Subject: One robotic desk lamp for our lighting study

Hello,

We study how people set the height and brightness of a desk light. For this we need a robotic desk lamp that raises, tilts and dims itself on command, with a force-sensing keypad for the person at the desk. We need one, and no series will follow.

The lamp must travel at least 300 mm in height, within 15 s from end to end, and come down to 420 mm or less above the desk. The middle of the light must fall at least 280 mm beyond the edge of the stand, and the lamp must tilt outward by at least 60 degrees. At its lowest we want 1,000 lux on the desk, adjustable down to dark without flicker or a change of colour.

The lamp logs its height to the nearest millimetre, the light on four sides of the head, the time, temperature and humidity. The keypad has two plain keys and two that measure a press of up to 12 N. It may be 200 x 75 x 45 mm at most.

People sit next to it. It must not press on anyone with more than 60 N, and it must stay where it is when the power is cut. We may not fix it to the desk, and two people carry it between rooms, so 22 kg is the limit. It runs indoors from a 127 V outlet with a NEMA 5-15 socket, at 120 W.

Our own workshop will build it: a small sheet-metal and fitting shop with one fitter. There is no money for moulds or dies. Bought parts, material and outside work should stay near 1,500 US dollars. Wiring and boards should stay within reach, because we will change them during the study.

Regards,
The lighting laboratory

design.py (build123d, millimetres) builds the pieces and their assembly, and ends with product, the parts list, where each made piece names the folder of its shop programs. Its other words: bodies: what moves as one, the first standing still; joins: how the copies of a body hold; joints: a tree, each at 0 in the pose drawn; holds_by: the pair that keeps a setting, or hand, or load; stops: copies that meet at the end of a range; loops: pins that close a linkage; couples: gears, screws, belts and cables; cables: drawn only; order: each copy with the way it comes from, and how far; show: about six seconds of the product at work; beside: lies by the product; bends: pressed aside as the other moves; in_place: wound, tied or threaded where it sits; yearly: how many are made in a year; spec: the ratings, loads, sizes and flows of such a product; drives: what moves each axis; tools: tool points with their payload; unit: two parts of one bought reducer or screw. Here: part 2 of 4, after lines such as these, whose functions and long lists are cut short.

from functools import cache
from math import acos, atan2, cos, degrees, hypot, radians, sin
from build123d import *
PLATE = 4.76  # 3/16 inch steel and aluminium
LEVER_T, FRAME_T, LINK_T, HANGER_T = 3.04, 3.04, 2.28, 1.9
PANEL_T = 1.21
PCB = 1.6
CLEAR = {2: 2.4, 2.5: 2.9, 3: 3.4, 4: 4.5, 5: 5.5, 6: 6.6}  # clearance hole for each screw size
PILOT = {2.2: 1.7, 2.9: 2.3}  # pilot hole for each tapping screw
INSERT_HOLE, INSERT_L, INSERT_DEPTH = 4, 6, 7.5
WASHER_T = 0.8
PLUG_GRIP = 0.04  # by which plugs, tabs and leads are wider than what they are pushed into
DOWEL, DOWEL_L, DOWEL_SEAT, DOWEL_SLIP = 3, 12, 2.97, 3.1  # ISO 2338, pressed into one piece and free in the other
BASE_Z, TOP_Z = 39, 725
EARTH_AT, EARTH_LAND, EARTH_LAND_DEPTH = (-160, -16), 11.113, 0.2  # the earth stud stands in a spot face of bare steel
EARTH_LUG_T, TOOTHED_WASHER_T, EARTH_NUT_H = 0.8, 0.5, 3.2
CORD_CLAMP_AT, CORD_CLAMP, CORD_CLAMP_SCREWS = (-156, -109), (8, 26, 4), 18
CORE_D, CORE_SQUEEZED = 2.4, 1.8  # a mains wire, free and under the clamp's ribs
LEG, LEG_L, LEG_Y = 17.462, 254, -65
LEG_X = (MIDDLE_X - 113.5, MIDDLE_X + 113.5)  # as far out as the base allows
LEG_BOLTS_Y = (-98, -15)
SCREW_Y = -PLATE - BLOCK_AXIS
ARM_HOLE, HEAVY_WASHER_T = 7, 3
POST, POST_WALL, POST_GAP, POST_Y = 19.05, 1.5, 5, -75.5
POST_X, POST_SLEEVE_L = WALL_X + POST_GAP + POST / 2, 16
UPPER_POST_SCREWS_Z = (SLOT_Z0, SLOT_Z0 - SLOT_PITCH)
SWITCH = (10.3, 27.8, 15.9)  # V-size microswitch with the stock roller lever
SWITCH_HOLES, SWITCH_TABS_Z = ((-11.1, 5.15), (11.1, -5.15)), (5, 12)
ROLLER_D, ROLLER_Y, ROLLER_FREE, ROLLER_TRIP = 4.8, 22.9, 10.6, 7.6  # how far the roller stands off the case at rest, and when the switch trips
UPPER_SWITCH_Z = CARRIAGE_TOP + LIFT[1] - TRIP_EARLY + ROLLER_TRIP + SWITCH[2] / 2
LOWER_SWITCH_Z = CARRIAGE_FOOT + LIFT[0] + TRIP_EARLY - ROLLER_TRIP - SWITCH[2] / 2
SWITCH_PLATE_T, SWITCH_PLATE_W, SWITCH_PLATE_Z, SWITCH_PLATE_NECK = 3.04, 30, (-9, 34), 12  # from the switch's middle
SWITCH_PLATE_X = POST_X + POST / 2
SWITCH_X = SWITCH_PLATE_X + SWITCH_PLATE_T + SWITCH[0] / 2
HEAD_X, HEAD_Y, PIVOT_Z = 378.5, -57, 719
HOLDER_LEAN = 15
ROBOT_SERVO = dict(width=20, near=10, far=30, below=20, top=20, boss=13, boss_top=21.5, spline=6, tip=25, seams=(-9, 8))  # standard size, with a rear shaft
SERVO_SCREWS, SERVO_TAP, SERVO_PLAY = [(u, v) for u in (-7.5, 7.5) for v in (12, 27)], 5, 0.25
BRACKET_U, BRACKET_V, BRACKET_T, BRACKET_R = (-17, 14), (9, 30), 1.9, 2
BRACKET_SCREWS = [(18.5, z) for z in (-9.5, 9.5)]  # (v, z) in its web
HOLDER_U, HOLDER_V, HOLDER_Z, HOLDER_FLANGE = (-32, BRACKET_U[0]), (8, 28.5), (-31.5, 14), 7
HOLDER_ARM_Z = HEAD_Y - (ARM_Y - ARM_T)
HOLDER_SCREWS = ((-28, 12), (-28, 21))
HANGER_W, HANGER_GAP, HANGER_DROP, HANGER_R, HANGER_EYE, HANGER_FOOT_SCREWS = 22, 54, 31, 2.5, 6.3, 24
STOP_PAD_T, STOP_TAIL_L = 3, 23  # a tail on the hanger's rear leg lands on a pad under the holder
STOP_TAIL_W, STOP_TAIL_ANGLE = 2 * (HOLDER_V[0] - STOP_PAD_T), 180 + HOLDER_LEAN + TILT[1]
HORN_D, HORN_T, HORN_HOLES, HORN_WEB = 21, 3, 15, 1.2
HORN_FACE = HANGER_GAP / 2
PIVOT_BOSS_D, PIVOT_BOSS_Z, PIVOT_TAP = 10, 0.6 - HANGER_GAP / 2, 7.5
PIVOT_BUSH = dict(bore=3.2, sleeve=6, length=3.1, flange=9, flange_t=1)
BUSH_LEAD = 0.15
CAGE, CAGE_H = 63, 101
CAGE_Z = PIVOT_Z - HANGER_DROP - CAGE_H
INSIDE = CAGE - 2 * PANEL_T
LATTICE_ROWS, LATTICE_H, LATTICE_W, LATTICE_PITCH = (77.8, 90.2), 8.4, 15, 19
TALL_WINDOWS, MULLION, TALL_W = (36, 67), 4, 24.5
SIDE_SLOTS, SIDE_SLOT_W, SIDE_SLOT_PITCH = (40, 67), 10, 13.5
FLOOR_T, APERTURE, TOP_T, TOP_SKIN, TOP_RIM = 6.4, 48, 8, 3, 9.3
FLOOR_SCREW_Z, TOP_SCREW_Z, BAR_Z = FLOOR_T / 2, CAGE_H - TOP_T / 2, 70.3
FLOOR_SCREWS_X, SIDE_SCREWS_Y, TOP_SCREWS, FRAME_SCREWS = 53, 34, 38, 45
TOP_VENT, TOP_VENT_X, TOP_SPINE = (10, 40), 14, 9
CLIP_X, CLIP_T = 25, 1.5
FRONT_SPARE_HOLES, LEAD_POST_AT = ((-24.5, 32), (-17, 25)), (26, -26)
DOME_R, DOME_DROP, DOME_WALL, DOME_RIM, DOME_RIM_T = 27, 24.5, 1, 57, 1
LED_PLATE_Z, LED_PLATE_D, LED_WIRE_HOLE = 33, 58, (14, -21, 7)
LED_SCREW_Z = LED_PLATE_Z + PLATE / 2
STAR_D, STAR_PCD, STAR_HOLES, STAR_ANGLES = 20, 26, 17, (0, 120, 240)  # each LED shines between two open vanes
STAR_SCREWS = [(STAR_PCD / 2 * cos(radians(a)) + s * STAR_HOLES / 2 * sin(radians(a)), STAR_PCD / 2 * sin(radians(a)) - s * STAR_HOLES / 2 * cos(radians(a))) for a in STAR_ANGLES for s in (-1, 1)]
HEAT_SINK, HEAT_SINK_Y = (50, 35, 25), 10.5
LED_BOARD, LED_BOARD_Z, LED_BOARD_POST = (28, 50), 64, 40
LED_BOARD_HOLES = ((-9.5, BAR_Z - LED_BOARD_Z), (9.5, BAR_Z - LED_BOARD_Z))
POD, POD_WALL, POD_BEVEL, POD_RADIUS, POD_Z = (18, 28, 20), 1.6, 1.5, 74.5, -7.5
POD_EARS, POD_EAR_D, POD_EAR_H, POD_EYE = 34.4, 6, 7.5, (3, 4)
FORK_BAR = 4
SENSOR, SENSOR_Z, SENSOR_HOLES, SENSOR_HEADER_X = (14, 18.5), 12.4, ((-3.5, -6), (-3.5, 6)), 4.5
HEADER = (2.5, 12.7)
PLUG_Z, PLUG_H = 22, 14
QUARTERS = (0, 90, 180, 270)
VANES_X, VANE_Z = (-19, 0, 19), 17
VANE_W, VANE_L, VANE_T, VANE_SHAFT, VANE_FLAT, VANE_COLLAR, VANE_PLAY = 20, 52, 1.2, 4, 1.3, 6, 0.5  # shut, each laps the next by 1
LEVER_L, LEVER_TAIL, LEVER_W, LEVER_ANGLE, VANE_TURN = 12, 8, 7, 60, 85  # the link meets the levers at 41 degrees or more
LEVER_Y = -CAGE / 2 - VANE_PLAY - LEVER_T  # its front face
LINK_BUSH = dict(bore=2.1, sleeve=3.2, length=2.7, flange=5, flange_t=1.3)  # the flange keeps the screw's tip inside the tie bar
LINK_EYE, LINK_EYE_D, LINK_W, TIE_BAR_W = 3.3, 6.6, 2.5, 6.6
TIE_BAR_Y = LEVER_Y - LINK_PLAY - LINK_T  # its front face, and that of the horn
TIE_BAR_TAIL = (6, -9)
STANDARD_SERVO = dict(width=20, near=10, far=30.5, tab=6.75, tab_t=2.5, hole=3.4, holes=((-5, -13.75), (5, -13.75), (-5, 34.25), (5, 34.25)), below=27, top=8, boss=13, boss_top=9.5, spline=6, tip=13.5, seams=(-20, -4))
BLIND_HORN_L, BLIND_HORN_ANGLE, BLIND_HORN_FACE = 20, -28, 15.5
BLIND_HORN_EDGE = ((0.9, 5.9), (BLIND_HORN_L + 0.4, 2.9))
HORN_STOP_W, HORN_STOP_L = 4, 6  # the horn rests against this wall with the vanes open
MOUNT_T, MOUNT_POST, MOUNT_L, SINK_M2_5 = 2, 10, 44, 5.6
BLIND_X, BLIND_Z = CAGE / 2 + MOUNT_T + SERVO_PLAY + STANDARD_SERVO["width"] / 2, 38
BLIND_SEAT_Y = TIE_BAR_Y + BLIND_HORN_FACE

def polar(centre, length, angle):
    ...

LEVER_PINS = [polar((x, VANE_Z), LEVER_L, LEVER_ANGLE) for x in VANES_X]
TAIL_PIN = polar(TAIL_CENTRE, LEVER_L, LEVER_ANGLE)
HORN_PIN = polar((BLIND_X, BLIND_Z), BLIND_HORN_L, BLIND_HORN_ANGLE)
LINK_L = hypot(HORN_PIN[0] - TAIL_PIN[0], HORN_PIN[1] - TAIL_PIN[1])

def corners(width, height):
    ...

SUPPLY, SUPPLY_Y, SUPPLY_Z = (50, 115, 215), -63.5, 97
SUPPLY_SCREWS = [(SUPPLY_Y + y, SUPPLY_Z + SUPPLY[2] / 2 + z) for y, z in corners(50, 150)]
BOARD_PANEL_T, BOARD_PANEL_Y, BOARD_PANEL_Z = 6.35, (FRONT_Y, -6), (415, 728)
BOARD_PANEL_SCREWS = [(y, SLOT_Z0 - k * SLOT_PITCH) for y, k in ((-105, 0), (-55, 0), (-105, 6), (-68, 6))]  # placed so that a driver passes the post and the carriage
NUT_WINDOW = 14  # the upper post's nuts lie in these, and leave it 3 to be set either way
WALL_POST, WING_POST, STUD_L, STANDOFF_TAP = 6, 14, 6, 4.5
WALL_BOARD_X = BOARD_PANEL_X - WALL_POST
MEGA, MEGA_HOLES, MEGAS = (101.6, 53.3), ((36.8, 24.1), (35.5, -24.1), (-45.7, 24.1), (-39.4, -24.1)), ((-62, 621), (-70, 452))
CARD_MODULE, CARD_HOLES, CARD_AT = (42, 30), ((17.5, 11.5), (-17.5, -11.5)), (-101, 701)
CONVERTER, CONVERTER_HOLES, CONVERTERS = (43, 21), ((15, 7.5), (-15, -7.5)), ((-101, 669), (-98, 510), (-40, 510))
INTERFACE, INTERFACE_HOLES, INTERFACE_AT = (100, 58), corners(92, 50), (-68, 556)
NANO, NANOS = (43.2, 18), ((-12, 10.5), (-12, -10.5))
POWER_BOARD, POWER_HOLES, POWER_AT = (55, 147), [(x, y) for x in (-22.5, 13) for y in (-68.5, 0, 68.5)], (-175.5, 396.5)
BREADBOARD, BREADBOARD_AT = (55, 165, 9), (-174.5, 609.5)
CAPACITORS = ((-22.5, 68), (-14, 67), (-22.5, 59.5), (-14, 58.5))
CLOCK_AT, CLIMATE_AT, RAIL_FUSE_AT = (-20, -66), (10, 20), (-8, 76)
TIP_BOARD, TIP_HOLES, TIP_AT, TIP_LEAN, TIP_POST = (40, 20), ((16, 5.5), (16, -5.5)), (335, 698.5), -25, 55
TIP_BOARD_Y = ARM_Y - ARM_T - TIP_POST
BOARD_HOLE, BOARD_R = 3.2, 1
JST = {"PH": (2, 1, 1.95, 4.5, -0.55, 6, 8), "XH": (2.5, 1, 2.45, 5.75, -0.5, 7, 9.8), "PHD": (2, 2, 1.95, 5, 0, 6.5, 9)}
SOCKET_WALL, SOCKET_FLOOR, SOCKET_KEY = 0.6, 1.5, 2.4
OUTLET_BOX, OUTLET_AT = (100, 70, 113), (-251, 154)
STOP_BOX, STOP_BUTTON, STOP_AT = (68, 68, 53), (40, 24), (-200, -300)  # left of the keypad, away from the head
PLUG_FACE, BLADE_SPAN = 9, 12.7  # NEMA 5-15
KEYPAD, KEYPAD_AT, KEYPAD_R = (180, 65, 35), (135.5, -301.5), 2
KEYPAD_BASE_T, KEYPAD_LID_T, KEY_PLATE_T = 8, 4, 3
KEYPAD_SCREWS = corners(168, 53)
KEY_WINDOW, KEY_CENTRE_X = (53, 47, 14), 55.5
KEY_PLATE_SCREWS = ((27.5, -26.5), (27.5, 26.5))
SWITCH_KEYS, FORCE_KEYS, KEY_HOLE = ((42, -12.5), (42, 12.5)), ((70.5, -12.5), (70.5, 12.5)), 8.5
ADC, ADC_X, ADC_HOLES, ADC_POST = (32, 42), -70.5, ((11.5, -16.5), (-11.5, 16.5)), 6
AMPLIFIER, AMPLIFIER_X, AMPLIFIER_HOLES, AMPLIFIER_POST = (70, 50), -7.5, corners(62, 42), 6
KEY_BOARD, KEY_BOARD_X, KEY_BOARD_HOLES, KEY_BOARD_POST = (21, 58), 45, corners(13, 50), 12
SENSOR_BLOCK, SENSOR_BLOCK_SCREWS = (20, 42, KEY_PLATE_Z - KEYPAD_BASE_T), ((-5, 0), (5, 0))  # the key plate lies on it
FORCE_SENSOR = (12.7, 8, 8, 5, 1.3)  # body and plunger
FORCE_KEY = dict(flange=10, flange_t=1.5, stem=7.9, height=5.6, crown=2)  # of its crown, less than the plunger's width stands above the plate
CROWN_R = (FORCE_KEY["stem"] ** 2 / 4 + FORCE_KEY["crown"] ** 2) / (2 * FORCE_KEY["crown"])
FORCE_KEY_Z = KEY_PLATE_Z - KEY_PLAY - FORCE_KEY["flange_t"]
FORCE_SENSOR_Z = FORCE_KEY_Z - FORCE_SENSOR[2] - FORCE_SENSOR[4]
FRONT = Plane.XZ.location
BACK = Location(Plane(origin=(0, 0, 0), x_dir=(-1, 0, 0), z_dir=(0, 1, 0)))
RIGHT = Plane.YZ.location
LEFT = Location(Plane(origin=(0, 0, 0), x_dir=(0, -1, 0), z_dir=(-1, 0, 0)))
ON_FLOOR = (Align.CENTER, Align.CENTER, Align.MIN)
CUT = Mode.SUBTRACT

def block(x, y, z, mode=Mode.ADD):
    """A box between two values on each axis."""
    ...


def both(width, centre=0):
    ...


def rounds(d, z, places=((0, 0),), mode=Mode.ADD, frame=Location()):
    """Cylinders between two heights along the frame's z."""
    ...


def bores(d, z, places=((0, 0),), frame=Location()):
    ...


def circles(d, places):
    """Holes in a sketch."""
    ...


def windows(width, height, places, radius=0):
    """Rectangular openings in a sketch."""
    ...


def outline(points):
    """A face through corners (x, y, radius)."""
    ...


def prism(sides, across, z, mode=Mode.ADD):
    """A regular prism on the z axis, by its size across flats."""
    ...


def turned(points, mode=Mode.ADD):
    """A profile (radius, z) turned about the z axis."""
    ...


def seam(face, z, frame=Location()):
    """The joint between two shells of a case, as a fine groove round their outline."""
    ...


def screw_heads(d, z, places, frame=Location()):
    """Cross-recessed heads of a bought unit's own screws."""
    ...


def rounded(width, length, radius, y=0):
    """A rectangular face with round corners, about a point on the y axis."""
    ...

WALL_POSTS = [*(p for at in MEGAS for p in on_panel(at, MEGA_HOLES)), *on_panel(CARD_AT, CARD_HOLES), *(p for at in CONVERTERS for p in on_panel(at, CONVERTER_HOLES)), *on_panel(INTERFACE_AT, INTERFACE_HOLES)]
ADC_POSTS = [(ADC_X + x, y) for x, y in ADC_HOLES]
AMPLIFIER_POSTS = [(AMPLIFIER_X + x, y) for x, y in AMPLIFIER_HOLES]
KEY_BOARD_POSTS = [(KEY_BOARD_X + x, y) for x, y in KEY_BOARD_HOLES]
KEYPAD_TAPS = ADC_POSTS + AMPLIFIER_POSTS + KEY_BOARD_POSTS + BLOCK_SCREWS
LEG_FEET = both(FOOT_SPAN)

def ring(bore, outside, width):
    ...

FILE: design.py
def make_limit_switch():
    """Its lever is on the -z side, with the roller toward +y."""
    front, back = -SWITCH[1] / 2, SWITCH[2] / 2
    with BuildPart() as part:
        Box(*SWITCH)
        fillet(part.edges().filter_by(Axis.X), 1.5)
        seam(rounded(*SWITCH[1:], 1.5), 2.5, RIGHT)
        bores(3.1, both(SWITCH[0]), SWITCH_HOLES, RIGHT)
        for z in SWITCH_TABS_Z:
            block(both(4), (front - 8, front + 1), both(0.5, z))
        block(both(4), (front + 1, front + 1.5), (back - 1, SWITCH_TABS_Z[1] + 0.25))
    return part.part


def make_switch_lever():
    face, thick, width = -SWITCH[2] / 2, 0.4, 4.4
    roller = (ROLLER_Y, face - ROLLER_FREE + ROLLER_D / 2)
    line = [(-12, face), (-9, face), (ROLLER_Y, roller[1] + ROLLER_D / 2 + thick / 2)]
    with BuildPart() as part:
        with BuildSketch(Plane.YZ):
            add(outline([(*p, 0) for p in (*line, *((y, z - thick) for y, z in reversed(line)))]))
            with Locations(roller):
                Circle(ROLLER_D / 2)
            circles(ROLLER_D - 2 * thick, [roller])
        extrude(amount=width / 2, both=True)
    return part.part


def make_crimp():
    """An insulated receptacle that is pushed on a switch's tab."""
    with BuildPart() as part:
        rounds(6, (0, 17))
        block(both(4 - PLUG_GRIP), both(0.5 - PLUG_GRIP), (0, 7), CUT)
        bores(3.6, (11, 17))
    return part.part


def cable_tie(width, depth, radius):
    """A tie drawn round a section, with its head toward -x."""
    band, thick = 2.5, 0.8
    with BuildPart() as part:
        with BuildSketch():
            RectangleRounded(width + 2 * thick, depth + 2 * thick, radius + thick)
            with Locations((-width / 2 - 2.2, 0)):
                Rectangle(4, 4.5)
            windows(width, depth, [(0, 0)], radius)
        extrude(amount=band / 2, both=True)
    return part.part


def make_post_tie():
    return cable_tie(POST, POST, 0)


def make_post_sleeve():
    """Stands inside the tube, so that the screw doesn't crush it."""
    return ring(4.3, 8, POST_SLEEVE_L)


def make_post_spacer():
    return ring(4.3, 10, POST_GAP)


# ================================================================ servos
def servo_case(width, near, far, below, top, boss, boss_top, spline, seams, **_):
    """A case of three shells about the output's axis; it runs toward +y."""
    section = rounded(width, near + far, 1.2, (far - near) / 2)
    with BuildPart() as part:
        extrude(Pos(0, 0, -below) * section, below + top)
        for z in seams:
            seam(section, z)
        rounds(boss, (top, boss_top))
        block(both(5), (-near - 1.2, -near), (3 - below, 6 - below))  # the lead's boot
        bores(spline + 0.1, (top - 12, boss_top))
        bores(spline + 3.4, (top - 12, top - 9.8))
    return part.part


def servo_output(spline, top, boss_top, tip, **_):
    with BuildPart() as part:
        rounds(spline + 3, (top - 11.9, top - 9.9))
        rounds(spline, (top - 9.9, boss_top))
        prism(12, spline - 0.2, (boss_top, tip))
        bores(spline / 2, (tip - 8, tip))
    return part.part


def make_tilt_servo():
    """The origin is in the middle of its depth; both faces are tapped for the bracket."""
    face = ROBOT_SERVO["top"]
    with BuildPart() as part:
        add(servo_case(**ROBOT_SERVO))
        rounds(PIVOT_BOSS_D, (PIVOT_BOSS_Z, -face))
        bores(3, (PIVOT_BOSS_Z, PIVOT_BOSS_Z + PIVOT_TAP))
        for side in (-1, 1):
            bores(2, (side * face, side * (face - SERVO_TAP)), SERVO_SCREWS)
    return part.part


def make_tilt_output():
    return servo_output(**ROBOT_SERVO)


def make_blind_servo():
    """The origin is in the plane on which its tabs bear."""
    servo = STANDARD_SERVO
    with BuildPart() as part:
        add(servo_case(**servo))
        for end in ((-servo["near"] - servo["tab"], 1 - servo["near"]), (servo["far"] - 1, servo["far"] + servo["tab"])):
            block(both(servo["width"] - 1), end, (0, servo["tab_t"]))
        bores(servo["hole"], (0, servo["tab_t"]), servo["holes"])
    return part.part


def make_blind_output():
    return servo_output(**STANDARD_SERVO)


HORN_SCREWS = [polar((0, 0), HORN_HOLES / 2, a) for a in QUARTERS]


def make_round_horn():
    spline, tip, hub = ROBOT_SERVO["spline"], ROBOT_SERVO["tip"], ROBOT_SERVO["boss_top"] + 0.5
    with BuildPart() as part:
        rounds(9, (hub, HORN_FACE))
        rounds(HORN_D, (HORN_FACE - HORN_T, HORN_FACE))
        prism(12, spline - 0.2, (hub, tip), CUT)
        bores(CLEAR[3], (tip, HORN_FACE))
        bores(6, (tip + HORN_WEB, HORN_FACE))
        bores(2, (HORN_FACE - HORN_T, HORN_FACE), HORN_SCREWS)
    return part.part


def make_blind_horn():
    spline, tip, hub = STANDARD_SERVO["spline"], STANDARD_SERVO["tip"], STANDARD_SERVO["boss_top"] + 0.5
    with BuildPart() as part:
        with BuildSketch(Plane.XY.offset(tip - 1)):
            Circle(6)
            with Locations((BLIND_HORN_L, 0)):
                Circle(3)
            Polygon(*[(x, -y) for x, y in BLIND_HORN_EDGE], *reversed(BLIND_HORN_EDGE), align=None)
            circles(2, [(BLIND_HORN_L, 0)])
            circles(1.5, [(x, 0) for x in (9, 12.5, 16)])
        extrude(amount=BLIND_HORN_FACE - tip + 1)
        rounds(9, (hub, tip))
        prism(12, spline - 0.2, (hub, tip), CUT)
        bores(CLEAR[3], (tip, BLIND_HORN_FACE))
    return part.part


def make_servo_holder():
    """Joins the servo's bracket to the arm's tip, and carries the head's stop; it shares the servo's origin."""
    flange = (HOLDER_U[1] - HOLDER_FLANGE, HOLDER_U[1])
    with BuildPart() as part:
        block(HOLDER_U, HOLDER_V, (HOLDER_ARM_Z, HOLDER_Z[1]))
        chamfer(part.edges().filter_by(Axis.Z).group_by(Axis.X)[0].sort_by(Axis.Y)[-1], 3)
        block(flange, HOLDER_V, HOLDER_Z)
        bores(INSERT_HOLE, (HOLDER_ARM_Z, HOLDER_ARM_Z + INSERT_DEPTH), HOLDER_SCREWS)
        bores(INSERT_HOLE, (HOLDER_U[1] - INSERT_DEPTH, HOLDER_U[1]), BRACKET_SCREWS, RIGHT)
    return part.part


def make_stop_pad():
    with BuildPart() as part:
        Box(HOLDER_FLANGE, STOP_PAD_T, HOLDER_FLANGE)
    return part.part


def make_servo_bracket():
    """A U of sheet that is screwed to both faces of the tilt servo; it shares the servo's origin."""
    web, end = BRACKET_U
    inner, outer = ROBOT_SERVO["top"], ROBOT_SERVO["top"] + BRACKET_T
    with BuildPart() as part:
        with BuildSketch(Plane.XZ.offset(-BRACKET_V[1])):
            add(outline([(end, outer, 0), (web, outer, BRACKET_R + BRACKET_T), (web, -outer, BRACKET_R + BRACKET_T), (end, -outer, 0), (end, -inner, 0),
                         (web + BRACKET_T, -inner, BRACKET_R), (web + BRACKET_T, inner, BRACKET_R), (end, inner, 0)]))
        extrude(amount=BRACKET_V[1] - BRACKET_V[0])
        bores(CLEAR[2], (-outer, outer), SERVO_SCREWS)
        bores(CLEAR[3], (web, web + BRACKET_T), BRACKET_SCREWS, RIGHT)
    return part.part


def make_hanger():
    """A U of sheet; the origin is on the tilt axis, midway between its legs."""
    inner, outer = HANGER_GAP / 2, HANGER_GAP / 2 + HANGER_T
    with BuildPart() as part:
        with BuildSketch(Plane.YZ):
            add(outline([(-outer, HANGER_W, 0), (-outer, -HANGER_DROP, HANGER_R + HANGER_T), (outer, -HANGER_DROP, HANGER_R + HANGER_T), (outer, HANGER_W, 0), (inner, HANGER_W, 0),
                         (inner, HANGER_T - HANGER_DROP, HANGER_R), (-inner, HANGER_T - HANGER_DROP, HANGER_R), (-inner, HANGER_W, 0)]))
        extrude(amount=HANGER_W / 2, both=True)
        with BuildSketch(Plane.XZ):
            with Locations((0, HANGER_W / 2)):
                Rectangle(2 * HANGER_W, HANGER_W, align=(Align.CENTER, Align.MIN))
                Rectangle(2 * HANGER_W, HANGER_W)
            Circle(HANGER_W / 2, mode=CUT)
        extrude(amount=outer, both=True, mode=CUT)
        with BuildSketch(Plane.XZ.offset(-outer)):
            SlotCenterPoint(polar((0, 0), STOP_TAIL_L / 2, STOP_TAIL_ANGLE), (0, 0), STOP_TAIL_W)
        extrude(amount=HANGER_T)
        bores(HANGER_EYE, both(2 * outer), frame=FRONT)
        bores(CLEAR[2], (0, outer), HORN_SCREWS, FRONT)
        bores(CLEAR[3], (-HANGER_DROP, 0), [(0, y) for y in both(HANGER_FOOT_SCREWS)])
    return part.part


def flanged_bush(bore, sleeve, length, flange, flange_t):
    with BuildPart() as part:
        turned([(bore / 2, 0), (sleeve / 2 - BUSH_LEAD, 0), (sleeve / 2, BUSH_LEAD), (sleeve / 2, length), (flange / 2, length), (flange / 2, length + flange_t), (bore / 2, length + flange_t)])
    return part.part


def make_pivot_bush():
    return flanged_bush(**PIVOT_BUSH)


def make_link_bush():
    return flanged_bush(**LINK_BUSH)


# ================================================================ lamp head
def lattice(width):
    """A cage panel's outline with its two upper rows of windows and its upper screw holes."""
    with Locations((0, CAGE_H / 2)):
        Rectangle(width, CAGE_H)
    windows(LATTICE_W, LATTICE_H, [(k * LATTICE_PITCH, z) for k in (-1, 0, 1) for z in LATTICE_ROWS], 0.6)
    circles(CLEAR[3] - 0.2, [(x, TOP_SCREW_Z) for x in both(TOP_SCREWS)])


def end_panel(bar_holes, spare_holes=()):
    with BuildPart() as part:
        with BuildSketch():
            lattice(CAGE)
            windows(TALL_W, TALL_WINDOWS[1] - TALL_WINDOWS[0], [(x, sum(TALL_WINDOWS) / 2) for x in both(MULLION + TALL_W)], 0.6)
            circles(CLEAR[2], [(x, FLOOR_SCREW_Z) for x in both(FLOOR_SCREWS_X)])
            circles(VANE_SHAFT + VANE_PLAY, [(x, VANE_Z) for x in VANES_X])
            circles(CLEAR[3] - 0.2, [(x, BAR_Z) for x in bar_holes])
            if spare_holes:
                circles(CLEAR[2], spare_holes)
        extrude(amount=PANEL_T)
    return part.part


def make_front_panel():
    return end_panel([CLIP_X], FRONT_SPARE_HOLES)


def make_rear_panel():
    return end_panel([x for x, _ in LED_BOARD_HOLES])


def make_side_panel():
    with BuildPart() as part:
        with BuildSketch():
            lattice(INSIDE)
            windows(SIDE_SLOT_W, SIDE_SLOTS[1] - SIDE_SLOTS[0], [((k - 1.5) * SIDE_SLOT_PITCH, sum(SIDE_SLOTS) / 2) for k in range(4)], 0.6)
            circles(CLEAR[2], [(y, FLOOR_SCREW_Z) for y in both(SIDE_SCREWS_Y)])
            circles(CLEAR[2.5], [(y, LED_SCREW_Z) for y in both(SIDE_SCREWS_Y)])
        extrude(amount=PANEL_T)
    return part.part


def make_cage_floor():
    depth = (INSIDE / 2 - 7, INSIDE / 2)
    with BuildPart() as part:
        Box(INSIDE, INSIDE, FLOOR_T, align=ON_FLOOR)
        bores(APERTURE, (0, FLOOR_T))
        bores(DOME_RIM + 0.4, (0, DOME_RIM_T))
        bores(PILOT[2.2], (0, FLOOR_T), corners(FRAME_SCREWS, FRAME_SCREWS))
        for frame in (FRONT, BACK):
            bores(PILOT[2.2], depth, [(x, FLOOR_SCREW_Z) for x in both(FLOOR_SCREWS_X)], frame)
        for frame in (LEFT, RIGHT):
            bores(PILOT[2.2], (depth[0] - 1, depth[1]), [(y, FLOOR_SCREW_Z) for y in both(SIDE_SCREWS_Y)], frame)
    return part.part


def make_cage_top():
    with BuildPart() as part:
        Box(INSIDE, INSIDE, TOP_T, align=ON_FLOOR)
        room = INSIDE / 2 - TOP_RIM
        for side in (-1, 1):
            block((side * TOP_SPINE / 2, side * room), both(2 * room), (0, TOP_T - TOP_SKIN), CUT)
        with BuildSketch():
            with Locations(*[(x, 0) for x in both(2 * TOP_VENT_X + 2)]):
                RectangleRounded(*TOP_VENT, 3)
        extrude(amount=TOP_T, mode=CUT)
        for frame in (FRONT, BACK, LEFT, RIGHT):
            bores(PILOT[2.9], (room, INSIDE / 2), [(x, TOP_T / 2) for x in both(TOP_SCREWS)], frame)
        bores(INSERT_HOLE, (0, TOP_T), [(0, y) for y in both(HANGER_FOOT_SCREWS)])
        bores(CLEAR[3], (0, TOP_T), [LEAD_POST_AT])
    return part.part


LED_PLATE_TAP = (7, 9)  # depth of thread and of drill in its edges


def make_led_plate():
    with BuildPart() as part:
        with BuildSketch():
            RectangleRounded(INSIDE, LED_PLATE_D, 2)
            circles(LED_WIRE_HOLE[2], [LED_WIRE_HOLE[:2]])
            circles(2.5, STAR_SCREWS)
        extrude(amount=PLATE)
        for frame in (LEFT, RIGHT):
            for d, depth in zip((2.5, 2.05), LED_PLATE_TAP):
                bores(d, (INSIDE / 2 - depth, INSIDE / 2), [(y, PLATE / 2) for y in both(SIDE_SCREWS_Y)], frame)
    return part.part


def make_led_star():
    with BuildPart() as part:
        with BuildSketch():
            Circle(STAR_D / 2)
            for a in range(0, 360, 60):
                with Locations(polar((0, 0), STAR_HOLES / 2 + 1.5, a)):
                    SlotOverall(3 + CLEAR[2.5], CLEAR[2.5], rotation=a, mode=CUT)
        extrude(amount=PCB)
        rounds(8, (PCB, PCB + 2))
        with Locations((0, 0, PCB + 2)):
            Sphere(2.7, arc_size1=0, align=ON_FLOOR)
    return part.part


def make_heat_sink():
    width, depth, height = HEAT_SINK
    fins, fin = 7, 1.4
    pitch = (depth - fin) / (fins - 1)
    with BuildPart() as part:
        Box(width, depth, 3, align=ON_FLOOR)
        with GridLocations(0, pitch, 1, fins):
            Box(width, fin, height, align=ON_FLOOR)
    return part.part


def make_dome():
    """The origin is in the middle of the rim's underside."""
    with BuildPart() as part:
        with Locations((0, 0, DOME_R - DOME_DROP)):
            Sphere(DOME_R)
        block(both(4 * DOME_R), both(4 * DOME_R), (0, 2 * DOME_R), CUT)
        rounds(DOME_RIM, (0, DOME_RIM_T))
        with Locations((0, 0, DOME_R - DOME_DROP)):
            Sphere(DOME_R - DOME_WALL, mode=CUT)
    return part.part


def make_cable_clip():
    bore = 3.6
    loop = bore / 2 + 1.2
    with BuildPart() as part:
        block(both(7), (-11, 3.2), (0, CLIP_T))
        with Locations(Pos(0, -9, loop) * Rot(0, 90, 0)):
            Cylinder(loop, 7)
            Cylinder(bore / 2, 7, mode=CUT)
        bores(3.2, (0, CLIP_T))
    return part.part


FRAME_HOLES = corners(FRAME_SCREWS, FRAME_SCREWS) + [polar(polar((0, 0), POD_RADIUS, a), y, a + 90) for a in QUARTERS for y in both(POD_EARS)]


def make_sensor_frame():
    """Clamps the dome's rim and carries the four pods, each between two bars."""
    end = POD_RADIUS + POD[0] / 2
    bar = POD[1] / 2 + SERVO_PLAY + FORK_BAR / 2
    with BuildPart() as part:
        with BuildSketch():
            RectangleRounded(CAGE, CAGE, 2)
            with PolarLocations(0, 4):
                with Locations(*[(end / 2, y) for y in (-bar, bar)]):
                    Rectangle(end, FORK_BAR)
                with Locations(*[(POD_RADIUS, y) for y in both(POD_EARS)]):
                    Rectangle(POD_EAR_D + 2, POD_EARS - POD[1] - 2 * SERVO_PLAY)
            circles(2 * DOME_R + 0.6, [(0, 0)])
            circles(CLEAR[2], FRAME_HOLES)
        extrude(amount=FRAME_T)
    return part.part


def make_sensor_pod():
    """A hood that is open toward the desk; +x points away from the lamp."""
    depth, width, height = POD
    ears = [(0, y) for y in both(POD_EARS)]
    with BuildPart() as part:
        Box(depth, width, height, align=ON_FLOOR)
        chamfer(part.edges().group_by(Axis.Z)[-1], POD_BEVEL)
        rounds(POD_EAR_D, (-POD_Z, POD_EAR_H - POD_Z), ears)
        block(both(POD_EAR_D), both(POD_EARS), (-POD_Z, POD_EAR_H - POD_Z))
        block(both(depth - 2 * POD_WALL), both(width - 2 * POD_WALL), (0, height - 1.5 * POD_WALL), CUT)
        for _, y in SENSOR_HOLES:
            block((POD_WALL - depth / 2, -0.5), both(6, y), (SENSOR_Z + PCB, height - POD_WALL))
        block(both(HEADER[0] + 0.6, SENSOR_HEADER_X), both(HEADER[1] + 0.6), (0, height), CUT)
        bores(PILOT[2.2], (SENSOR_Z + PCB, height), SENSOR_HOLES)
        bores(PILOT[2.2], (-POD_Z, POD_EAR_H - POD_Z), ears)
        bores(POD_EYE[0], (0, depth), [(0, POD_EYE[1])], RIGHT)
    return part.part


def make_light_sensor():
    with BuildPart() as part:
        Box(*SENSOR, PCB, align=ON_FLOOR)
        block(both(3), both(2), (-0.8, 0))
        block(both(HEADER[0], SENSOR_HEADER_X), both(HEADER[1]), (PCB, PLUG_Z - SENSOR_Z))
        block(both(0.6, SENSOR_HEADER_X), both(HEADER[1] - 2), (PCB, PLUG_Z - SENSOR_Z + 6))
        bores(CLEAR[2], (0, PCB), SENSOR_HOLES)
    return part.part


def make_sensor_plug():
    with BuildPart() as part:
        Box(HEADER[0] + 0.2, HEADER[1], PLUG_H, align=ON_FLOOR)
        block(both(0.6 - PLUG_GRIP), both(HEADER[1] - 2 - PLUG_GRIP), (0, 7), CUT)
    return part.part


# ================================================================ blinds
def make_vane():
    """Its shaft lies along z, with the flat for the lever at the +z end."""
    collar = INSIDE / 2 - VANE_PLAY
    with BuildPart() as part:
        Box(VANE_T, VANE_W, VANE_L)
        rounds(VANE_SHAFT, (-CAGE / 2 - 1.5, -LEVER_Y))
        chamfer(part.edges().filter_by(GeomType.CIRCLE).group_by(Axis.Z)[0] + part.edges().filter_by(GeomType.CIRCLE).group_by(Axis.Z)[-1], 0.3)
        for side in (-1, 1):
            rounds(VANE_COLLAR, (side * VANE_L / 2, side * collar))
        with Locations(Rot(0, 0, LEVER_ANGLE) * Pos(VANE_FLAT, 0, -LEVER_Y - LEVER_T)):
            Box(VANE_SHAFT, VANE_SHAFT, LEVER_T, align=(Align.MIN, Align.CENTER, Align.MIN), mode=CUT)
    return part.part


def make_lever():
    play = 0.15
    with BuildPart() as part:
        with BuildSketch():
            with Locations(((LEVER_L - LEVER_TAIL) / 2, 0)):
                SlotCenterToCenter(LEVER_L + LEVER_TAIL, LEVER_W)
            Circle(LEVER_W / 2 + 1.5)
            Circle(VANE_SHAFT / 2 + play, mode=CUT)
            with Locations((VANE_FLAT + play, 0)):
                Rectangle(VANE_SHAFT / 2, VANE_SHAFT, align=(Align.MIN, Align.CENTER))
            circles(2, [(LEVER_L, 0)])
        extrude(amount=LEVER_T)
    return part.part


TIE_BAR_PIN = (VANES_X[-1] + TIE_BAR_TAIL[0], TIE_BAR_TAIL[1])


def make_tie_bar():
    with BuildPart() as part:
        with BuildSketch():
            SlotCenterToCenter(VANES_X[-1] - VANES_X[0], TIE_BAR_W)
            SlotCenterPoint((VANES_X[-1] + TIE_BAR_TAIL[0] / 2, TIE_BAR_TAIL[1] / 2), TIE_BAR_PIN, TIE_BAR_W)
            circles(LINK_EYE, [(x, 0) for x in VANES_X])
            circles(2, [TIE_BAR_PIN])
        extrude(amount=LINK_T)
    return part.part


def make_link():
    eyes = [(0, 0), (LINK_L, 0)]
    with BuildPart() as part:
        with BuildSketch():
            with Locations((LINK_L / 2, 0)):
                Rectangle(LINK_L, LINK_W)
            with Locations(*eyes):
                Circle(LINK_EYE_D / 2)
            circles(LINK_EYE, eyes)
        extrude(amount=LINK_T)
    return part.part


def make_servo_mount():
    """Holds the blind servo on the cage's right panel; it shares the servo's origin, with +x toward the cage."""
    servo = STANDARD_SERVO
    inner = servo["width"] / 2 + SERVO_PLAY
    span = (-servo["near"] - servo["tab"], servo["far"] + servo["tab"])
    screw_z = BLIND_SEAT_Y - SIDE_SCREWS_Y / 2
    with BuildPart() as part:
        block((inner, inner + MOUNT_T), span, (-MOUNT_L, 0))
        block((-servo["width"] / 2, inner), span, (-MOUNT_POST, 0))
        block(both(2 * inner), (-servo["near"] - SERVO_PLAY, servo["far"] + SERVO_PLAY), (-MOUNT_POST, 0), CUT)
        stop = (-inner - HORN_STOP_W, -inner)
        block(stop, (span[0], HORN_STOP_L), (-MOUNT_POST, 0))
        block((-inner, 0), (span[0], -servo["near"] - SERVO_PLAY), (-MOUNT_POST, 0))
        block(stop, (-servo["near"], HORN_STOP_L), (0, BLIND_HORN_FACE - 0.3))
        with BuildSketch(Plane.XY.offset(servo["tip"] - 1.5)):  # the way that the horn sweeps
            with Locations(Rot(0, 0, 180 + BLIND_HORN_ANGLE)):
                Polygon(*[(x, -BLIND_HORN_L) for x, _ in BLIND_HORN_EDGE], *reversed(BLIND_HORN_EDGE), align=None)
        extrude(amount=BLIND_HORN_FACE, mode=CUT)
        block(both(5.5), (-servo["near"] - 1.5, 0), (-MOUNT_POST, 0), CUT)  # lets the servo's lead through
        bores(PILOT[2.9], (-MOUNT_POST, 0), servo["holes"])
        bores(CLEAR[2], (inner, inner + MOUNT_T), [(BLIND_Z - FLOOR_SCREW_Z, screw_z)], RIGHT)
        bores(CLEAR[2.5], (inner, inner + MOUNT_T), [(BLIND_Z - LED_SCREW_Z, screw_z)], RIGHT)
        with Locations(Pos(inner, BLIND_Z - LED_SCREW_Z, screw_z + SIDE_SCREWS_Y) * LEFT):  # lies under the servo
            CounterSinkHole(CLEAR[2.5] / 2, SINK_M2_5 / 2, MOUNT_T, counter_sink_angle=90)
    return part.part


# ================================================================ boards
def bare_board(size, holes):
    with BuildPart() as part:
        with BuildSketch():
            RectangleRounded(*size, BOARD_R)
            circles(BOARD_HOLE, holes)
        extrude(amount=PCB)
    return part.part

def make_power_board():
    return bare_board(POWER_BOARD, POWER_HOLES)


def make_interface_board():
    return bare_board(INTERFACE, INTERFACE_HOLES)


def make_tip_board():
    return bare_board(TIP_BOARD, TIP_HOLES)


def make_led_board():
    return bare_board(LED_BOARD, LED_BOARD_HOLES)


def make_amplifier_board():
    return bare_board(AMPLIFIER, AMPLIFIER_HOLES)


def make_key_board():
    return bare_board(KEY_BOARD, KEY_BOARD_HOLES)


def jst_sizes(series, pins):
    """Length, width and offset of a socket, its height, and that of its plug's back."""
    pitch, _, end, width, offset, height, mated = JST[series]
    return (pins - 1) * pitch + 2 * end, width, offset, height, mated


def make_socket(series, pins, _):
    """The origin is on the board, in the middle of its pins."""
    length, width, offset, height, _ = jst_sizes(series, pins)
    with BuildPart() as part:
        block(both(length), both(width, offset), (0, height))
        block(both(length - 2 * SOCKET_WALL), both(width - 2 * SOCKET_WALL, offset), (SOCKET_FLOOR, height), CUT)
        block(both(SOCKET_KEY + 0.2), (0, width), (height / 2, height), CUT)
    return part.part


def make_crimp_plug(series, pins, _):
    """It shares its socket's origin; the rib on one side is its key."""
    length, width, offset, height, mated = jst_sizes(series, pins)
    pitch, rows = JST[series][:2]
    with BuildPart() as part:
        block(both(length - 2 * SOCKET_WALL + PLUG_GRIP), both(width - 2 * SOCKET_WALL + PLUG_GRIP, offset), (SOCKET_FLOOR, mated))
        block(both(SOCKET_KEY), (0, offset + width / 2), (height / 2 + 0.2, mated))
        with Locations((0, 0, mated)):
            with GridLocations(pitch, pitch, pins, rows):
                Box(1.3, 1.3, 4, mode=CUT)
    return part.part


def make_board_panel():
    """Lies with the product's y and z as its x and y."""
    with BuildPart() as part:
        with BuildSketch():
            with Locations((sum(BOARD_PANEL_Y) / 2, sum(BOARD_PANEL_Z) / 2)):
                RectangleRounded(BOARD_PANEL_Y[1] - BOARD_PANEL_Y[0], BOARD_PANEL_Z[1] - BOARD_PANEL_Z[0], 3)
            circles(3, WALL_POSTS)
            circles(CLEAR[4], BOARD_PANEL_SCREWS)
            circles(NUT_WINDOW, [(POST_Y, z) for z in UPPER_POST_SCREWS_Z])
        extrude(amount=BOARD_PANEL_T)
    return part.part


def module(size, holes, boxes, cans=()):
    """A bought board with its larger parts: boxes (x, y, length, width, height) and cans (x, y, diameter, height)."""
    with BuildPart() as part:
        add(bare_board(size, holes))
        for x, y, length, width, height in boxes:
            block(both(length, x), both(width, y), (PCB, PCB + height))
        for x, y, d, height in cans:
            rounds(d, (PCB, PCB + height), [(x, y)])
    return part.part


def make_large_controller():
    with BuildPart() as part:
        add(module(MEGA, MEGA_HOLES, [(49, -11.4, 16, 12, 11), (46.5, 19, 13.5, 9, 11), (-8, 0, 14, 14, 1.2), (-2, -24.1, 66, 2.5, 8.5), (-8, 24.1, 66, 2.5, 8.5), (-45.5, -2, 5, 44, 8.5)], [(30, 16, 6.3, 6), (23, 16, 6.3, 6)]))
        bores(6.3, (44, 54), [(19, PCB + 6.3)], RIGHT)
        block((49, 58), both(8.4, -11.4), both(7.6, PCB + 5.8), CUT)
    return part.part


def make_usb_plug():
    with BuildPart() as part:
        block((-8, 0), both(8.4 + PLUG_GRIP), both(7.6 + PLUG_GRIP))
        block((0, 22), both(13), both(12))
        rounds(7, (22, 30), frame=RIGHT)
    return part.part


def make_small_controller():
    with BuildPart() as part:
        for y in both(15.24):
            block(both(38), both(2.5, y), (0, 2.5))
        block(both(NANO[0]), both(NANO[1]), (2.5, 2.5 + PCB))
        block((-NANO[0] / 2 - 1, -NANO[0] / 2 + 8), both(7.6), (2.5 + PCB, 8))
        with Locations(Pos(0, 0, 2.5 + PCB) * Rot(0, 0, 45)):
            Box(7, 7, 1, align=ON_FLOOR)
    return part.part


def make_card_module():
    return module(CARD_MODULE, CARD_HOLES, [(-7, 4, 15, 15, 2), (18, -4, 2.5, 15, 12), (7, -4, 6, 7, 1.6)])


def make_converter():
    return module(CONVERTER, CONVERTER_HOLES, [(-3, 3, 12, 12, 7), (5, -7, 9.5, 4.8, 10), (7.5, 2, 8, 9, 4.4)], [(17, -2, 8, 10), (-17, 2, 8, 10)])


def make_adc_module():
    """Its wires go sideways into a screw terminal, well under the lid."""
    ways = [2.54 * (k - 2.5) for k in range(6)]
    with BuildPart() as part:
        add(module(ADC, ADC_HOLES, [(0, 0, 3, 5, 1), (-12, -6, 6, 10, 6), (5, 17.5, 15, 5, 8), (-3, -17.5, 14, 2.5, 3), (12, 0, 6.5, 16, 8.5)]))
        bores(1.8, (11, 16), [(y, PCB + 3) for y in ways], RIGHT)
        bores(2, (PCB + 7, PCB + 8.5), [(12, y) for y in ways])
    return part.part


def make_breadboard():
    width, length, thick = BREADBOARD
    seats = (*CAPACITORS, CLOCK_AT, CLIMATE_AT, RAIL_FUSE_AT)
    free = lambda x, y: all(abs(x - a) > 8 or abs(y - b) > 8 for a, b in seats)
    strips = [Pos(x, 5.08 * k) * Wire.make_rect(11, 1) for x in both(17.8) for k in range(-15, 16) if free(x, 5.08 * k)]
    rails = [Pos(x, 15.24 * (k + 0.5)) * Wire.make_rect(1, 11) for x in (*both(44), *both(49)) for k in range(-5, 5) if free(x, 15.24 * (k + 0.5))]
    with BuildPart() as part:
        Box(width, length, thick - 1, align=ON_FLOOR)
        extrude(Pos(0, 0, thick - 1) * Face(Wire.make_rect(width, length), [*strips, *rails, Wire.make_rect(2.5, length - 4)]), 1, (0, 0, 1))
        with Locations(*[(x, y, thick) for x, y in seats]):
            Box(3, 0.6, 10, mode=CUT)
    return part.part


def legs():
    """The leads that a part stands on in the breadboard."""
    block(both(3 + PLUG_GRIP), both(0.6 + PLUG_GRIP), (-5, 0))


def make_capacitor():
    with BuildPart() as part:
        rounds(7.5, (0, 12))
        fillet(part.edges().sort_by(Axis.Z)[-1], 0.6)
        legs()
    return part.part


def make_rail_fuse():
    with BuildPart() as part:
        rounds(7.4, both(3), [(0, 6)], frame=FRONT)
        fillet(part.edges().filter_by(GeomType.CIRCLE), 1)
        block(both(3), both(0.6), (0, 3))
        legs()
    return part.part


def make_clock_module():
    with BuildPart() as part:
        block(both(3), both(15), (0, 3))
        block(both(38), both(22), (3, 3 + PCB))
        block(both(10, -6), both(7.5), (3 + PCB, 7))
        block(both(5, 8), both(4, 3), (3 + PCB, 6))
        legs()
    return part.part


def make_climate_sensor():
    with BuildPart() as part:
        Box(15, 20, 7.7, align=ON_FLOOR)
        with Locations((0, 0, 7.7)):
            with GridLocations(4, 3.5, 3, 5):
                Box(2.6, 1.6, 2, mode=CUT)
        legs()
    return part.part


def make_supply():
    """The origin is on the face that bears on the wall, in the middle of its lower edge."""
    width, depth, height = SUPPLY
    front, case_screws = -depth / 2, ((-44, 195), (-43, 60))
    with BuildPart() as part:
        block((-width, 0), both(depth), (0, height))
        fillet(part.edges().filter_by(Axis.Y).group_by(Axis.Z)[-1], 2)
        for k in range(3):
            block((-38, -17), (front, front + 3), both(2.5, 206 - 7 * k), CUT)
        for z in (27, 40, 174, 187):
            block((-19, -14), (front, front + 3), both(2, z), CUT)
        with BuildSketch(Plane.XZ.offset(-front)):
            with Locations((-26, 147)):
                RectangleRounded(28, 52, 4)
            with Locations(*case_screws):
                Circle(3)
        extrude(amount=-1.2, mode=CUT)
        screw_heads(5.4, (-front - 1.2, -front - 0.2), [(-26, 148), *case_screws], FRONT)
        with BuildSketch(Plane.XY.offset(height)):
            with Locations((-width / 2, 0)):
                with GridLocations(0, 9, 1, 11):
                    Rectangle(30, 3)
        extrude(amount=-3, mode=CUT)
        bores(58, (width - 2, width), [(0, 160)], LEFT)  # fan
        block((-width, -18), both(depth - 6), (0, 18), CUT)  # the covered terminals lie in this step
        bores(4, (0, 6), [(SUPPLY_Y - y, z - SUPPLY_Z) for y, z in SUPPLY_SCREWS], LEFT)
    return part.part


def make_supply_terminals():
    with BuildPart() as part:
        block((-32, -18), both(90), (2, 18))
    return part.part


def make_outlet_box():
    width, depth, height = OUTLET_BOX
    with BuildPart() as part:
        Box(width, depth, height, align=ON_FLOOR)
        fillet(part.edges().filter_by(Axis.Y), 5)
        for z in (33, 79):
            block((-31, 1), (-depth / 2, 1 - depth / 2), both(18, z), CUT)
            block((-30, 0), (-depth / 2, 1 - depth / 2), both(16, z))
            bores(5, (depth / 2 - 8, depth / 2), [(-21, z)], FRONT)
            for blade in both(BLADE_SPAN, z):  # NEMA 5-15R
                block(both(8, -10), (-depth / 2, 8 - depth / 2), both(2, blade), CUT)
    return part.part


def make_stop_box():
    with BuildPart() as part:
        Box(*STOP_BOX, align=ON_FLOOR)
        fillet(part.edges().filter_by(Axis.Z), 4)
    return part.part


def make_stop_button():
    """The origin is on the box's lid."""
    d, height = STOP_BUTTON
    with BuildPart() as part:
        rounds(22, (0, height / 2))
        rounds(d, (height / 2, height))
        fillet(part.edges().sort_by(Axis.Z)[-1], 4)
    return part.part


def make_plug_body():
    with BuildPart() as part:
        rounds(31, (0, PLUG_FACE))
        fillet(part.edges().sort_by(Axis.Z)[-1], 1.5)
    return part.part


def make_plug_shell():
    with BuildPart() as part:
        rounds(33, (-18, 0))
        fillet(part.edges().sort_by(Axis.Z)[0], 4)
        block(both(9), both(20), (-32, -18))
        grip_screws = [(y, -26) for y in both(13)]
        block(both(1), both(20), (-32, -21), CUT)  # between the two straps of its cord grip
        rounds(3, (-4.5, 14), grip_screws, frame=RIGHT)
        screw_heads(5.5, (4.5, 6.7), grip_screws, LEFT)
    return part.part


def make_plug_blade():
    """NEMA 5-15P."""
    with BuildPart() as part:
        Box(6.3, 1.5, 17, align=ON_FLOOR)
        fillet(part.edges().filter_by(Axis.Y).group_by(Axis.Z)[-1], 2.5)
        bores(3, both(2), [(0, 12.5)], FRONT)
    return part.part


def make_plug_pin():
    with BuildPart() as part:
        rounds(4.8, (0, 21))
        fillet(part.edges().sort_by(Axis.Z)[-1], 2)
    return part.part


def make_earth_lug():
    with BuildPart() as part:
        rounds(8, (0, EARTH_LUG_T))
        block(both(4), (-10, 0), (0, EARTH_LUG_T))
        rounds(4.6, (8.5, 16), [(0, 2.3)], frame=FRONT)
        bores(4.3, (0, EARTH_LUG_T))
    return part.part


def make_cord_clamp():
    """One of two halves; the three mains wires lie side by side along x, and the ribs squeeze them by a quarter."""
    length, width, height = CORD_CLAMP
    way = both(3 * (CORE_D + 1.3))  # leaves each wire room to spread
    with BuildPart() as part:
        Box(length, width, height, align=ON_FLOOR)
        fillet(part.edges().filter_by(Axis.Z), 2)
        block(both(length), way, (height - CORE_D / 2, height), CUT)
        block(both(length / 2), way, (0, height - CORE_SQUEEZED / 2))
        bores(CLEAR[3], (0, height), [(0, y) for y in both(CORD_CLAMP_SCREWS)])
    return part.part


def make_cord_switch():
    with BuildPart() as part:
        with BuildSketch(Plane.XZ):
            RectangleRounded(26, 42, 11)
        extrude(amount=8, both=True)
        fillet(part.edges().filter_by(Plane.XZ), 3)
        seam(rounded(26, 42, 11), -2, FRONT)
        bores(4, (6, 8), [(0, z) for z in both(22)], FRONT)
        for end in ((-21, -19), (19, 21)):  # the cord's two mouths
            bores(7, end)
        block(both(9), (8, 10), both(16))
    return part.part


def make_lever_connector():
    with BuildPart() as part:
        Box(27, 15, 20)
        chamfer(part.edges().filter_by(Axis.X).group_by(Axis.Z)[-1], 3)
        for k in range(-2, 3):
            block(both(3, 5 * k), (-9, -6), (-2, 8))
        bores(3, (4, 10), [(5 * k, 0) for k in range(-2, 3)])
    return part.part


def make_wire_connector():
    with BuildPart() as part:
        Box(20, 11, 30)
        fillet(part.edges().filter_by(Axis.Z), 2)
        block(both(25), both(4), (-2, 8))
        block(both(21), both(12), (-1, 1))
    return part.part


def make_bullet_pair():
    with BuildPart() as part:
        rounds(6.5, both(34), [(x, 0) for x in both(6)])
        block(both(13.5), both(7.5), both(10))
    return part.part


def make_splice():
    with BuildPart() as part:
        rounds(7, both(20))
        fillet(part.edges().filter_by(GeomType.CIRCLE), 1)
        bores(4, both(20))
    return part.part


def make_lead_joint():
    with BuildPart() as part:
        Box(3, 10.4, 24)
    return part.part


# ================================================================ keypad
def make_keypad_base():
    with BuildPart() as part:
        with BuildSketch():
            RectangleRounded(*KEYPAD[:2], KEYPAD_R)
            circles(4, KEYPAD_SCREWS)
            circles(3, KEYPAD_TAPS)
        extrude(amount=KEYPAD_BASE_T)
    return part.part


def make_keypad_lid():
    with BuildPart() as part:
        with BuildSketch():
            RectangleRounded(*KEYPAD[:2], KEYPAD_R)
            windows(*KEY_WINDOW[:2], [(KEY_CENTRE_X, 0)], KEY_WINDOW[2])
            circles(CLEAR[4], KEYPAD_SCREWS)
            circles(2, KEY_PLATE_SCREWS)
        extrude(amount=KEYPAD_LID_T)
    return part.part


def make_key_plate():
    with BuildPart() as part:
        with BuildSketch():
            with Locations((KEY_CENTRE_X, 0)):
                RectangleRounded(KEYPAD[0] - 2 * KEY_CENTRE_X, KEYPAD[1], KEYPAD_R)
            circles(KEY_HOLE, SWITCH_KEYS + FORCE_KEYS)
            circles(CLEAR[4], KEYPAD_SCREWS[2:])
            circles(CLEAR[2], KEY_PLATE_SCREWS)
        extrude(amount=KEY_PLATE_T)
    return part.part


def make_sensor_block():
    """Holds both force sensors, and sets the height of the key plate and the lid over them."""
    length, _, height = SENSOR_BLOCK
    floor, flange = FORCE_SENSOR_Z - KEYPAD_BASE_T, FORCE_KEY_Z - KEYPAD_BASE_T
    with BuildPart() as part:
        Box(*SENSOR_BLOCK, align=ON_FLOOR)
        fillet(part.edges().filter_by(Axis.Z), 2)
        for _, y in FORCE_KEYS:
            block(both(FORCE_SENSOR[0] + 0.4), both(FORCE_SENSOR[1] + 0.4, y), (floor, height), CUT)
            bores(FORCE_KEY["flange"] + 1.5, (flange - 1, height), [(0, y)])
            block((-length / 2, 0), both(6, y), (floor + 4, height), CUT)  # way for the sensor's lead
        bores(CLEAR[3], (0, height), SENSOR_BLOCK_SCREWS)
        bores(6.2, (floor, height), SENSOR_BLOCK_SCREWS)
    return part.part


def make_force_sensor():
    length, width, height, plunger, rise = FORCE_SENSOR
    with BuildPart() as part:
        Box(length, width, height, align=ON_FLOOR)
        rounds(plunger, (height, height + rise))
    return part.part


def make_force_key():
    key = FORCE_KEY
    flange, stem, rim = key["flange"] / 2, key["stem"] / 2, key["height"] - key["crown"]
    with BuildPart() as part:
        with BuildSketch(Plane.XZ):
            with BuildLine():
                Polyline((0, key["height"]), (0, 0), (flange, 0), (flange, key["flange_t"]), (stem, key["flange_t"]), (stem, rim))
                RadiusArc((stem, rim), (0, key["height"]), -CROWN_R)
            make_face()
        revolve(axis=Axis.Z)
    return part.part


def make_key_switch():
    with BuildPart() as part:
        Box(6, 6, 3.5, align=ON_FLOOR)
        bores(3.6, (1.7, 3.5))
    return part.part


def make_key_cap():
    with BuildPart() as part:
        rounds(3.5, (2, 4.5))
        rounds(FORCE_KEY["stem"], (4.5, 9.6))
        fillet(part.edges().sort_by(Axis.Z)[-1], 1)
    return part.part


# ================================================================ standard parts
def shank(d, length):
    turned([(0, 0), (d / 2, 0), (d / 2, 0.1 * d - length), (0.4 * d, -length), (0, -length)])


@cache
def make_cap_screw(d, length):
    """ISO 4762."""
    head, key = {3: (5.5, 2.5), 4: (7, 3), 5: (8.5, 4), 6: (10, 5)}[d]
    with BuildPart() as part:
        rounds(head, (0, d))
        chamfer(part.edges().sort_by(Axis.Z)[-1], 0.08 * d)
        shank(d, length)
        prism(6, key, (0.45 * d, d), CUT)
    return part.part


def pan_head(head, height):
    turned([(0, 0), (head / 2, 0), (head / 2, 0.45 * height), (0.3 * head, height), (0, height)])
    for x, y in ((0.5, 0.12), (0.12, 0.5)):
        block(both(x * head), both(y * head), (0.45 * height, height), CUT)


@cache
def make_pan_screw(d, length):
    """ISO 7045."""
    with BuildPart() as part:
        pan_head(*{2: (4, 1.6), 2.5: (5, 2.1), 3: (5.6, 2.4), 4: (8, 3.1), 6: (12, 4.6)}[d])
        shank(d, length)
    return part.part


@cache
def make_tapping_screw(d, length):
    with BuildPart() as part:
        pan_head(*{2.2: (4.2, 1.8), 2.9: (5.5, 2.4)}[d])
        turned([(0, 0), (d / 2, 0), (d / 2, 0.8 * d - length), (0.1 * d, -length), (0, -length)])
    return part.part


@cache
def make_countersunk_screw(d, length):
    """ISO 10642."""
    with BuildPart() as part:
        turned([(0, 0), (1.12 * d, 0), (d / 2, -0.62 * d), (0, -0.62 * d)])
        shank(d, length)
        prism(6, 0.625 * d, (-0.44 * d, 0), CUT)
    return part.part


def hexagon_bolt(d, length):
    """ISO 4017."""
    across, height = {4: (7, 2.8), 6: (10, 4)}[d]
    with BuildPart() as part:
        prism(6, across, (0, height))
        shank(d, length)
    return part.part


def make_leg_bolt():
    return hexagon_bolt(6, 20)


def make_earth_screw():
    return hexagon_bolt(4, 20)


def make_dowel():
    """ISO 2338."""
    with BuildPart() as part:
        rounds(DOWEL, (0, DOWEL_L))
        chamfer(part.edges().filter_by(GeomType.CIRCLE), 0.3)
    return part.part


def make_set_screw():
    """ISO 4026 M4 x 8."""
    with BuildPart() as part:
        shank(4, 8)
        prism(6, 2, (-2.3, 0), CUT)
    return part.part


@cache
def make_nut(d):
    """ISO 4032."""
    across, height = {3: (5.5, 2.4), 4: (7, 3.2), 8: (13, 6.8)}[d]
    with BuildPart() as part:
        prism(6, across, (0, height))
        bores(d, (0, height))
    return part.part


def make_wide_washer():
    """ISO 7093 M6."""
    return ring(6.4, 18, 1.6)


def make_heavy_washer():
    """DIN 7349 M6."""
    return ring(6.4, 17, HEAVY_WASHER_T)


def make_toothed_washer():
    """DIN 6797 M4, pressed flat."""
    with BuildPart() as part:
        add(ring(4.3, 8, TOOTHED_WASHER_T))
        with PolarLocations(4, 8):
            Box(2, 1, 4 * TOOTHED_WASHER_T, mode=CUT)
    return part.part


def make_grommet():
    with BuildPart() as part:
        rounds(LED_WIRE_HOLE[2] + PLUG_GRIP, (-PLATE - 0.5, 0))
        rounds(LED_WIRE_HOLE[2] + 2, (0, 1))
        bores(LED_WIRE_HOLE[2] - 2, (-PLATE - 0.5, 1))
    return part.part


def make_washer():
    """ISO 7089 M4."""
    return ring(4.3, 9, WASHER_T)


@cache
def make_lock_nut(d):
    """ISO 10511."""
    across, hexagon, collar, height = {4: (7, 3.2, 6.6, 5), 5: (8, 4.7, 7.5, 6.2)}[d]
    with BuildPart() as part:
        prism(6, across, (0, hexagon))
        rounds(collar, (0, height))
        bores(d, (0, height))
    return part.part


def make_insert():
    with BuildPart() as part:
        rounds(INSERT_HOLE, (-INSERT_L, 0))
        bores(3, (-INSERT_L, 0))
    return part.part


@cache
def make_standoff(length, stud=STUD_L):
    """A hexagon M3 spacer, with a stud or tapped at both ends."""
    with BuildPart() as part:
        prism(6, 5, (0, length))
        bores(3, (length - STANDOFF_TAP, length))
        rounds(3, (-stud, 0)) if stud else bores(3, (0, 6))
    return part.part


# ================================================================ assembly
def pointing(place, way):
    """Stands a piece at a place with its z along a way, and its y as near the product's y as may be."""
    return Location(Plane(origin=place, x_dir=Vector(0, 1, 0).cross(Vector(way)), z_dir=way))


def axis_at(z):
    return Pos(0, SCREW_Y, z)


def upright(x, y, z, turn=0):
    """Faces the front, turned counter-clockwise."""
    return Pos(x, y, z) * FRONT * Rot(0, 0, turn)


def wall_board(at):
    return Pos(WALL_BOARD_X, *at) * LEFT


def seats(board, socket):
    return [board * Pos(x, y) * Rot(0, 0, turn) for x, y, turn in socket[2]]


def cage_side(frame, x, z, out=0):
    """A place on the outside of a cage panel."""
    return HEAD * frame * Pos(x, z, CAGE / 2 + out)


HEAD = Pos(HEAD_X, HEAD_Y, CAGE_Z)
HOLDER = upright(HEAD_X, HEAD_Y, PIVOT_Z, HOLDER_LEAN)
HORN = upright(HEAD_X, HEAD_Y, PIVOT_Z)
BLIND_SERVO = HEAD * upright(BLIND_X, BLIND_SEAT_Y, BLIND_Z, 180)
BLIND_HORN = HEAD * upright(BLIND_X, BLIND_SEAT_Y, BLIND_Z, BLIND_HORN_ANGLE)
PODS = [HEAD * Rot(0, 0, a) * Pos(POD_RADIUS, 0, POD_Z) for a in QUARTERS]
SWITCHES = [Pos(SWITCH_X, POST_Y, UPPER_SWITCH_Z), Pos(SWITCH_X, POST_Y, LOWER_SWITCH_Z) * Rot(0, 180, 0)]
SWITCH_PLATES = [Pos(SWITCH_PLATE_X, POST_Y, UPPER_SWITCH_Z) * RIGHT, Pos(SWITCH_PLATE_X + SWITCH_PLATE_T, POST_Y, LOWER_SWITCH_Z) * LEFT * Rot(0, 0, 180)]
FEET = [(x, LEG_Y + y) for x in LEG_X for y in LEG_FEET]
LEG_BOLTS = [(x, y) for x in LEG_X for y in LEG_BOLTS_Y]
ON_BREADBOARD = upright(BREADBOARD_AT[0], -BREADBOARD[2], BREADBOARD_AT[1])
DESK = Pos(*KEYPAD_AT, 0)
ON_TIP_BOARD = Pos(TIP_AT[0], TIP_BOARD_Y, TIP_AT[1]) * Rot(0, -TIP_LEAN, 0) * BACK
ON_AMPLIFIER = DESK * Pos(AMPLIFIER_X, 0, KEYPAD_BASE_T + AMPLIFIER_POST + PCB)
EARTH_Z = BASE_Z - EARTH_LAND_DEPTH + TOOTHED_WASHER_T  # under the cord's lug
SECOND_LUG_Z = EARTH_Z + EARTH_LUG_T + EARTH_NUT_H
DESK_POSTS = [(x, y, length) for places, length in ((ADC_POSTS, ADC_POST), (AMPLIFIER_POSTS, AMPLIFIER_POST), (KEY_BOARD_POSTS, KEY_BOARD_POST)) for x, y in places]
KEY_Z = KEYPAD_BASE_T + KEY_BOARD_POST + PCB
MAINS_PLUG = pointing((-205, -150, 51), (-10, -2, -3)) * Rot(0, 0, 180)
LINK_FLANGE = LINK_BUSH["length"] + LINK_BUSH["flange_t"]
LINK_PIVOTS = [*((x, LEVER_Y, z) for x, z in LEVER_PINS), (HORN_PIN[0], TIE_BAR_Y, HORN_PIN[1]), (TAIL_PIN[0], TIE_BAR_Y, TAIL_PIN[1])]
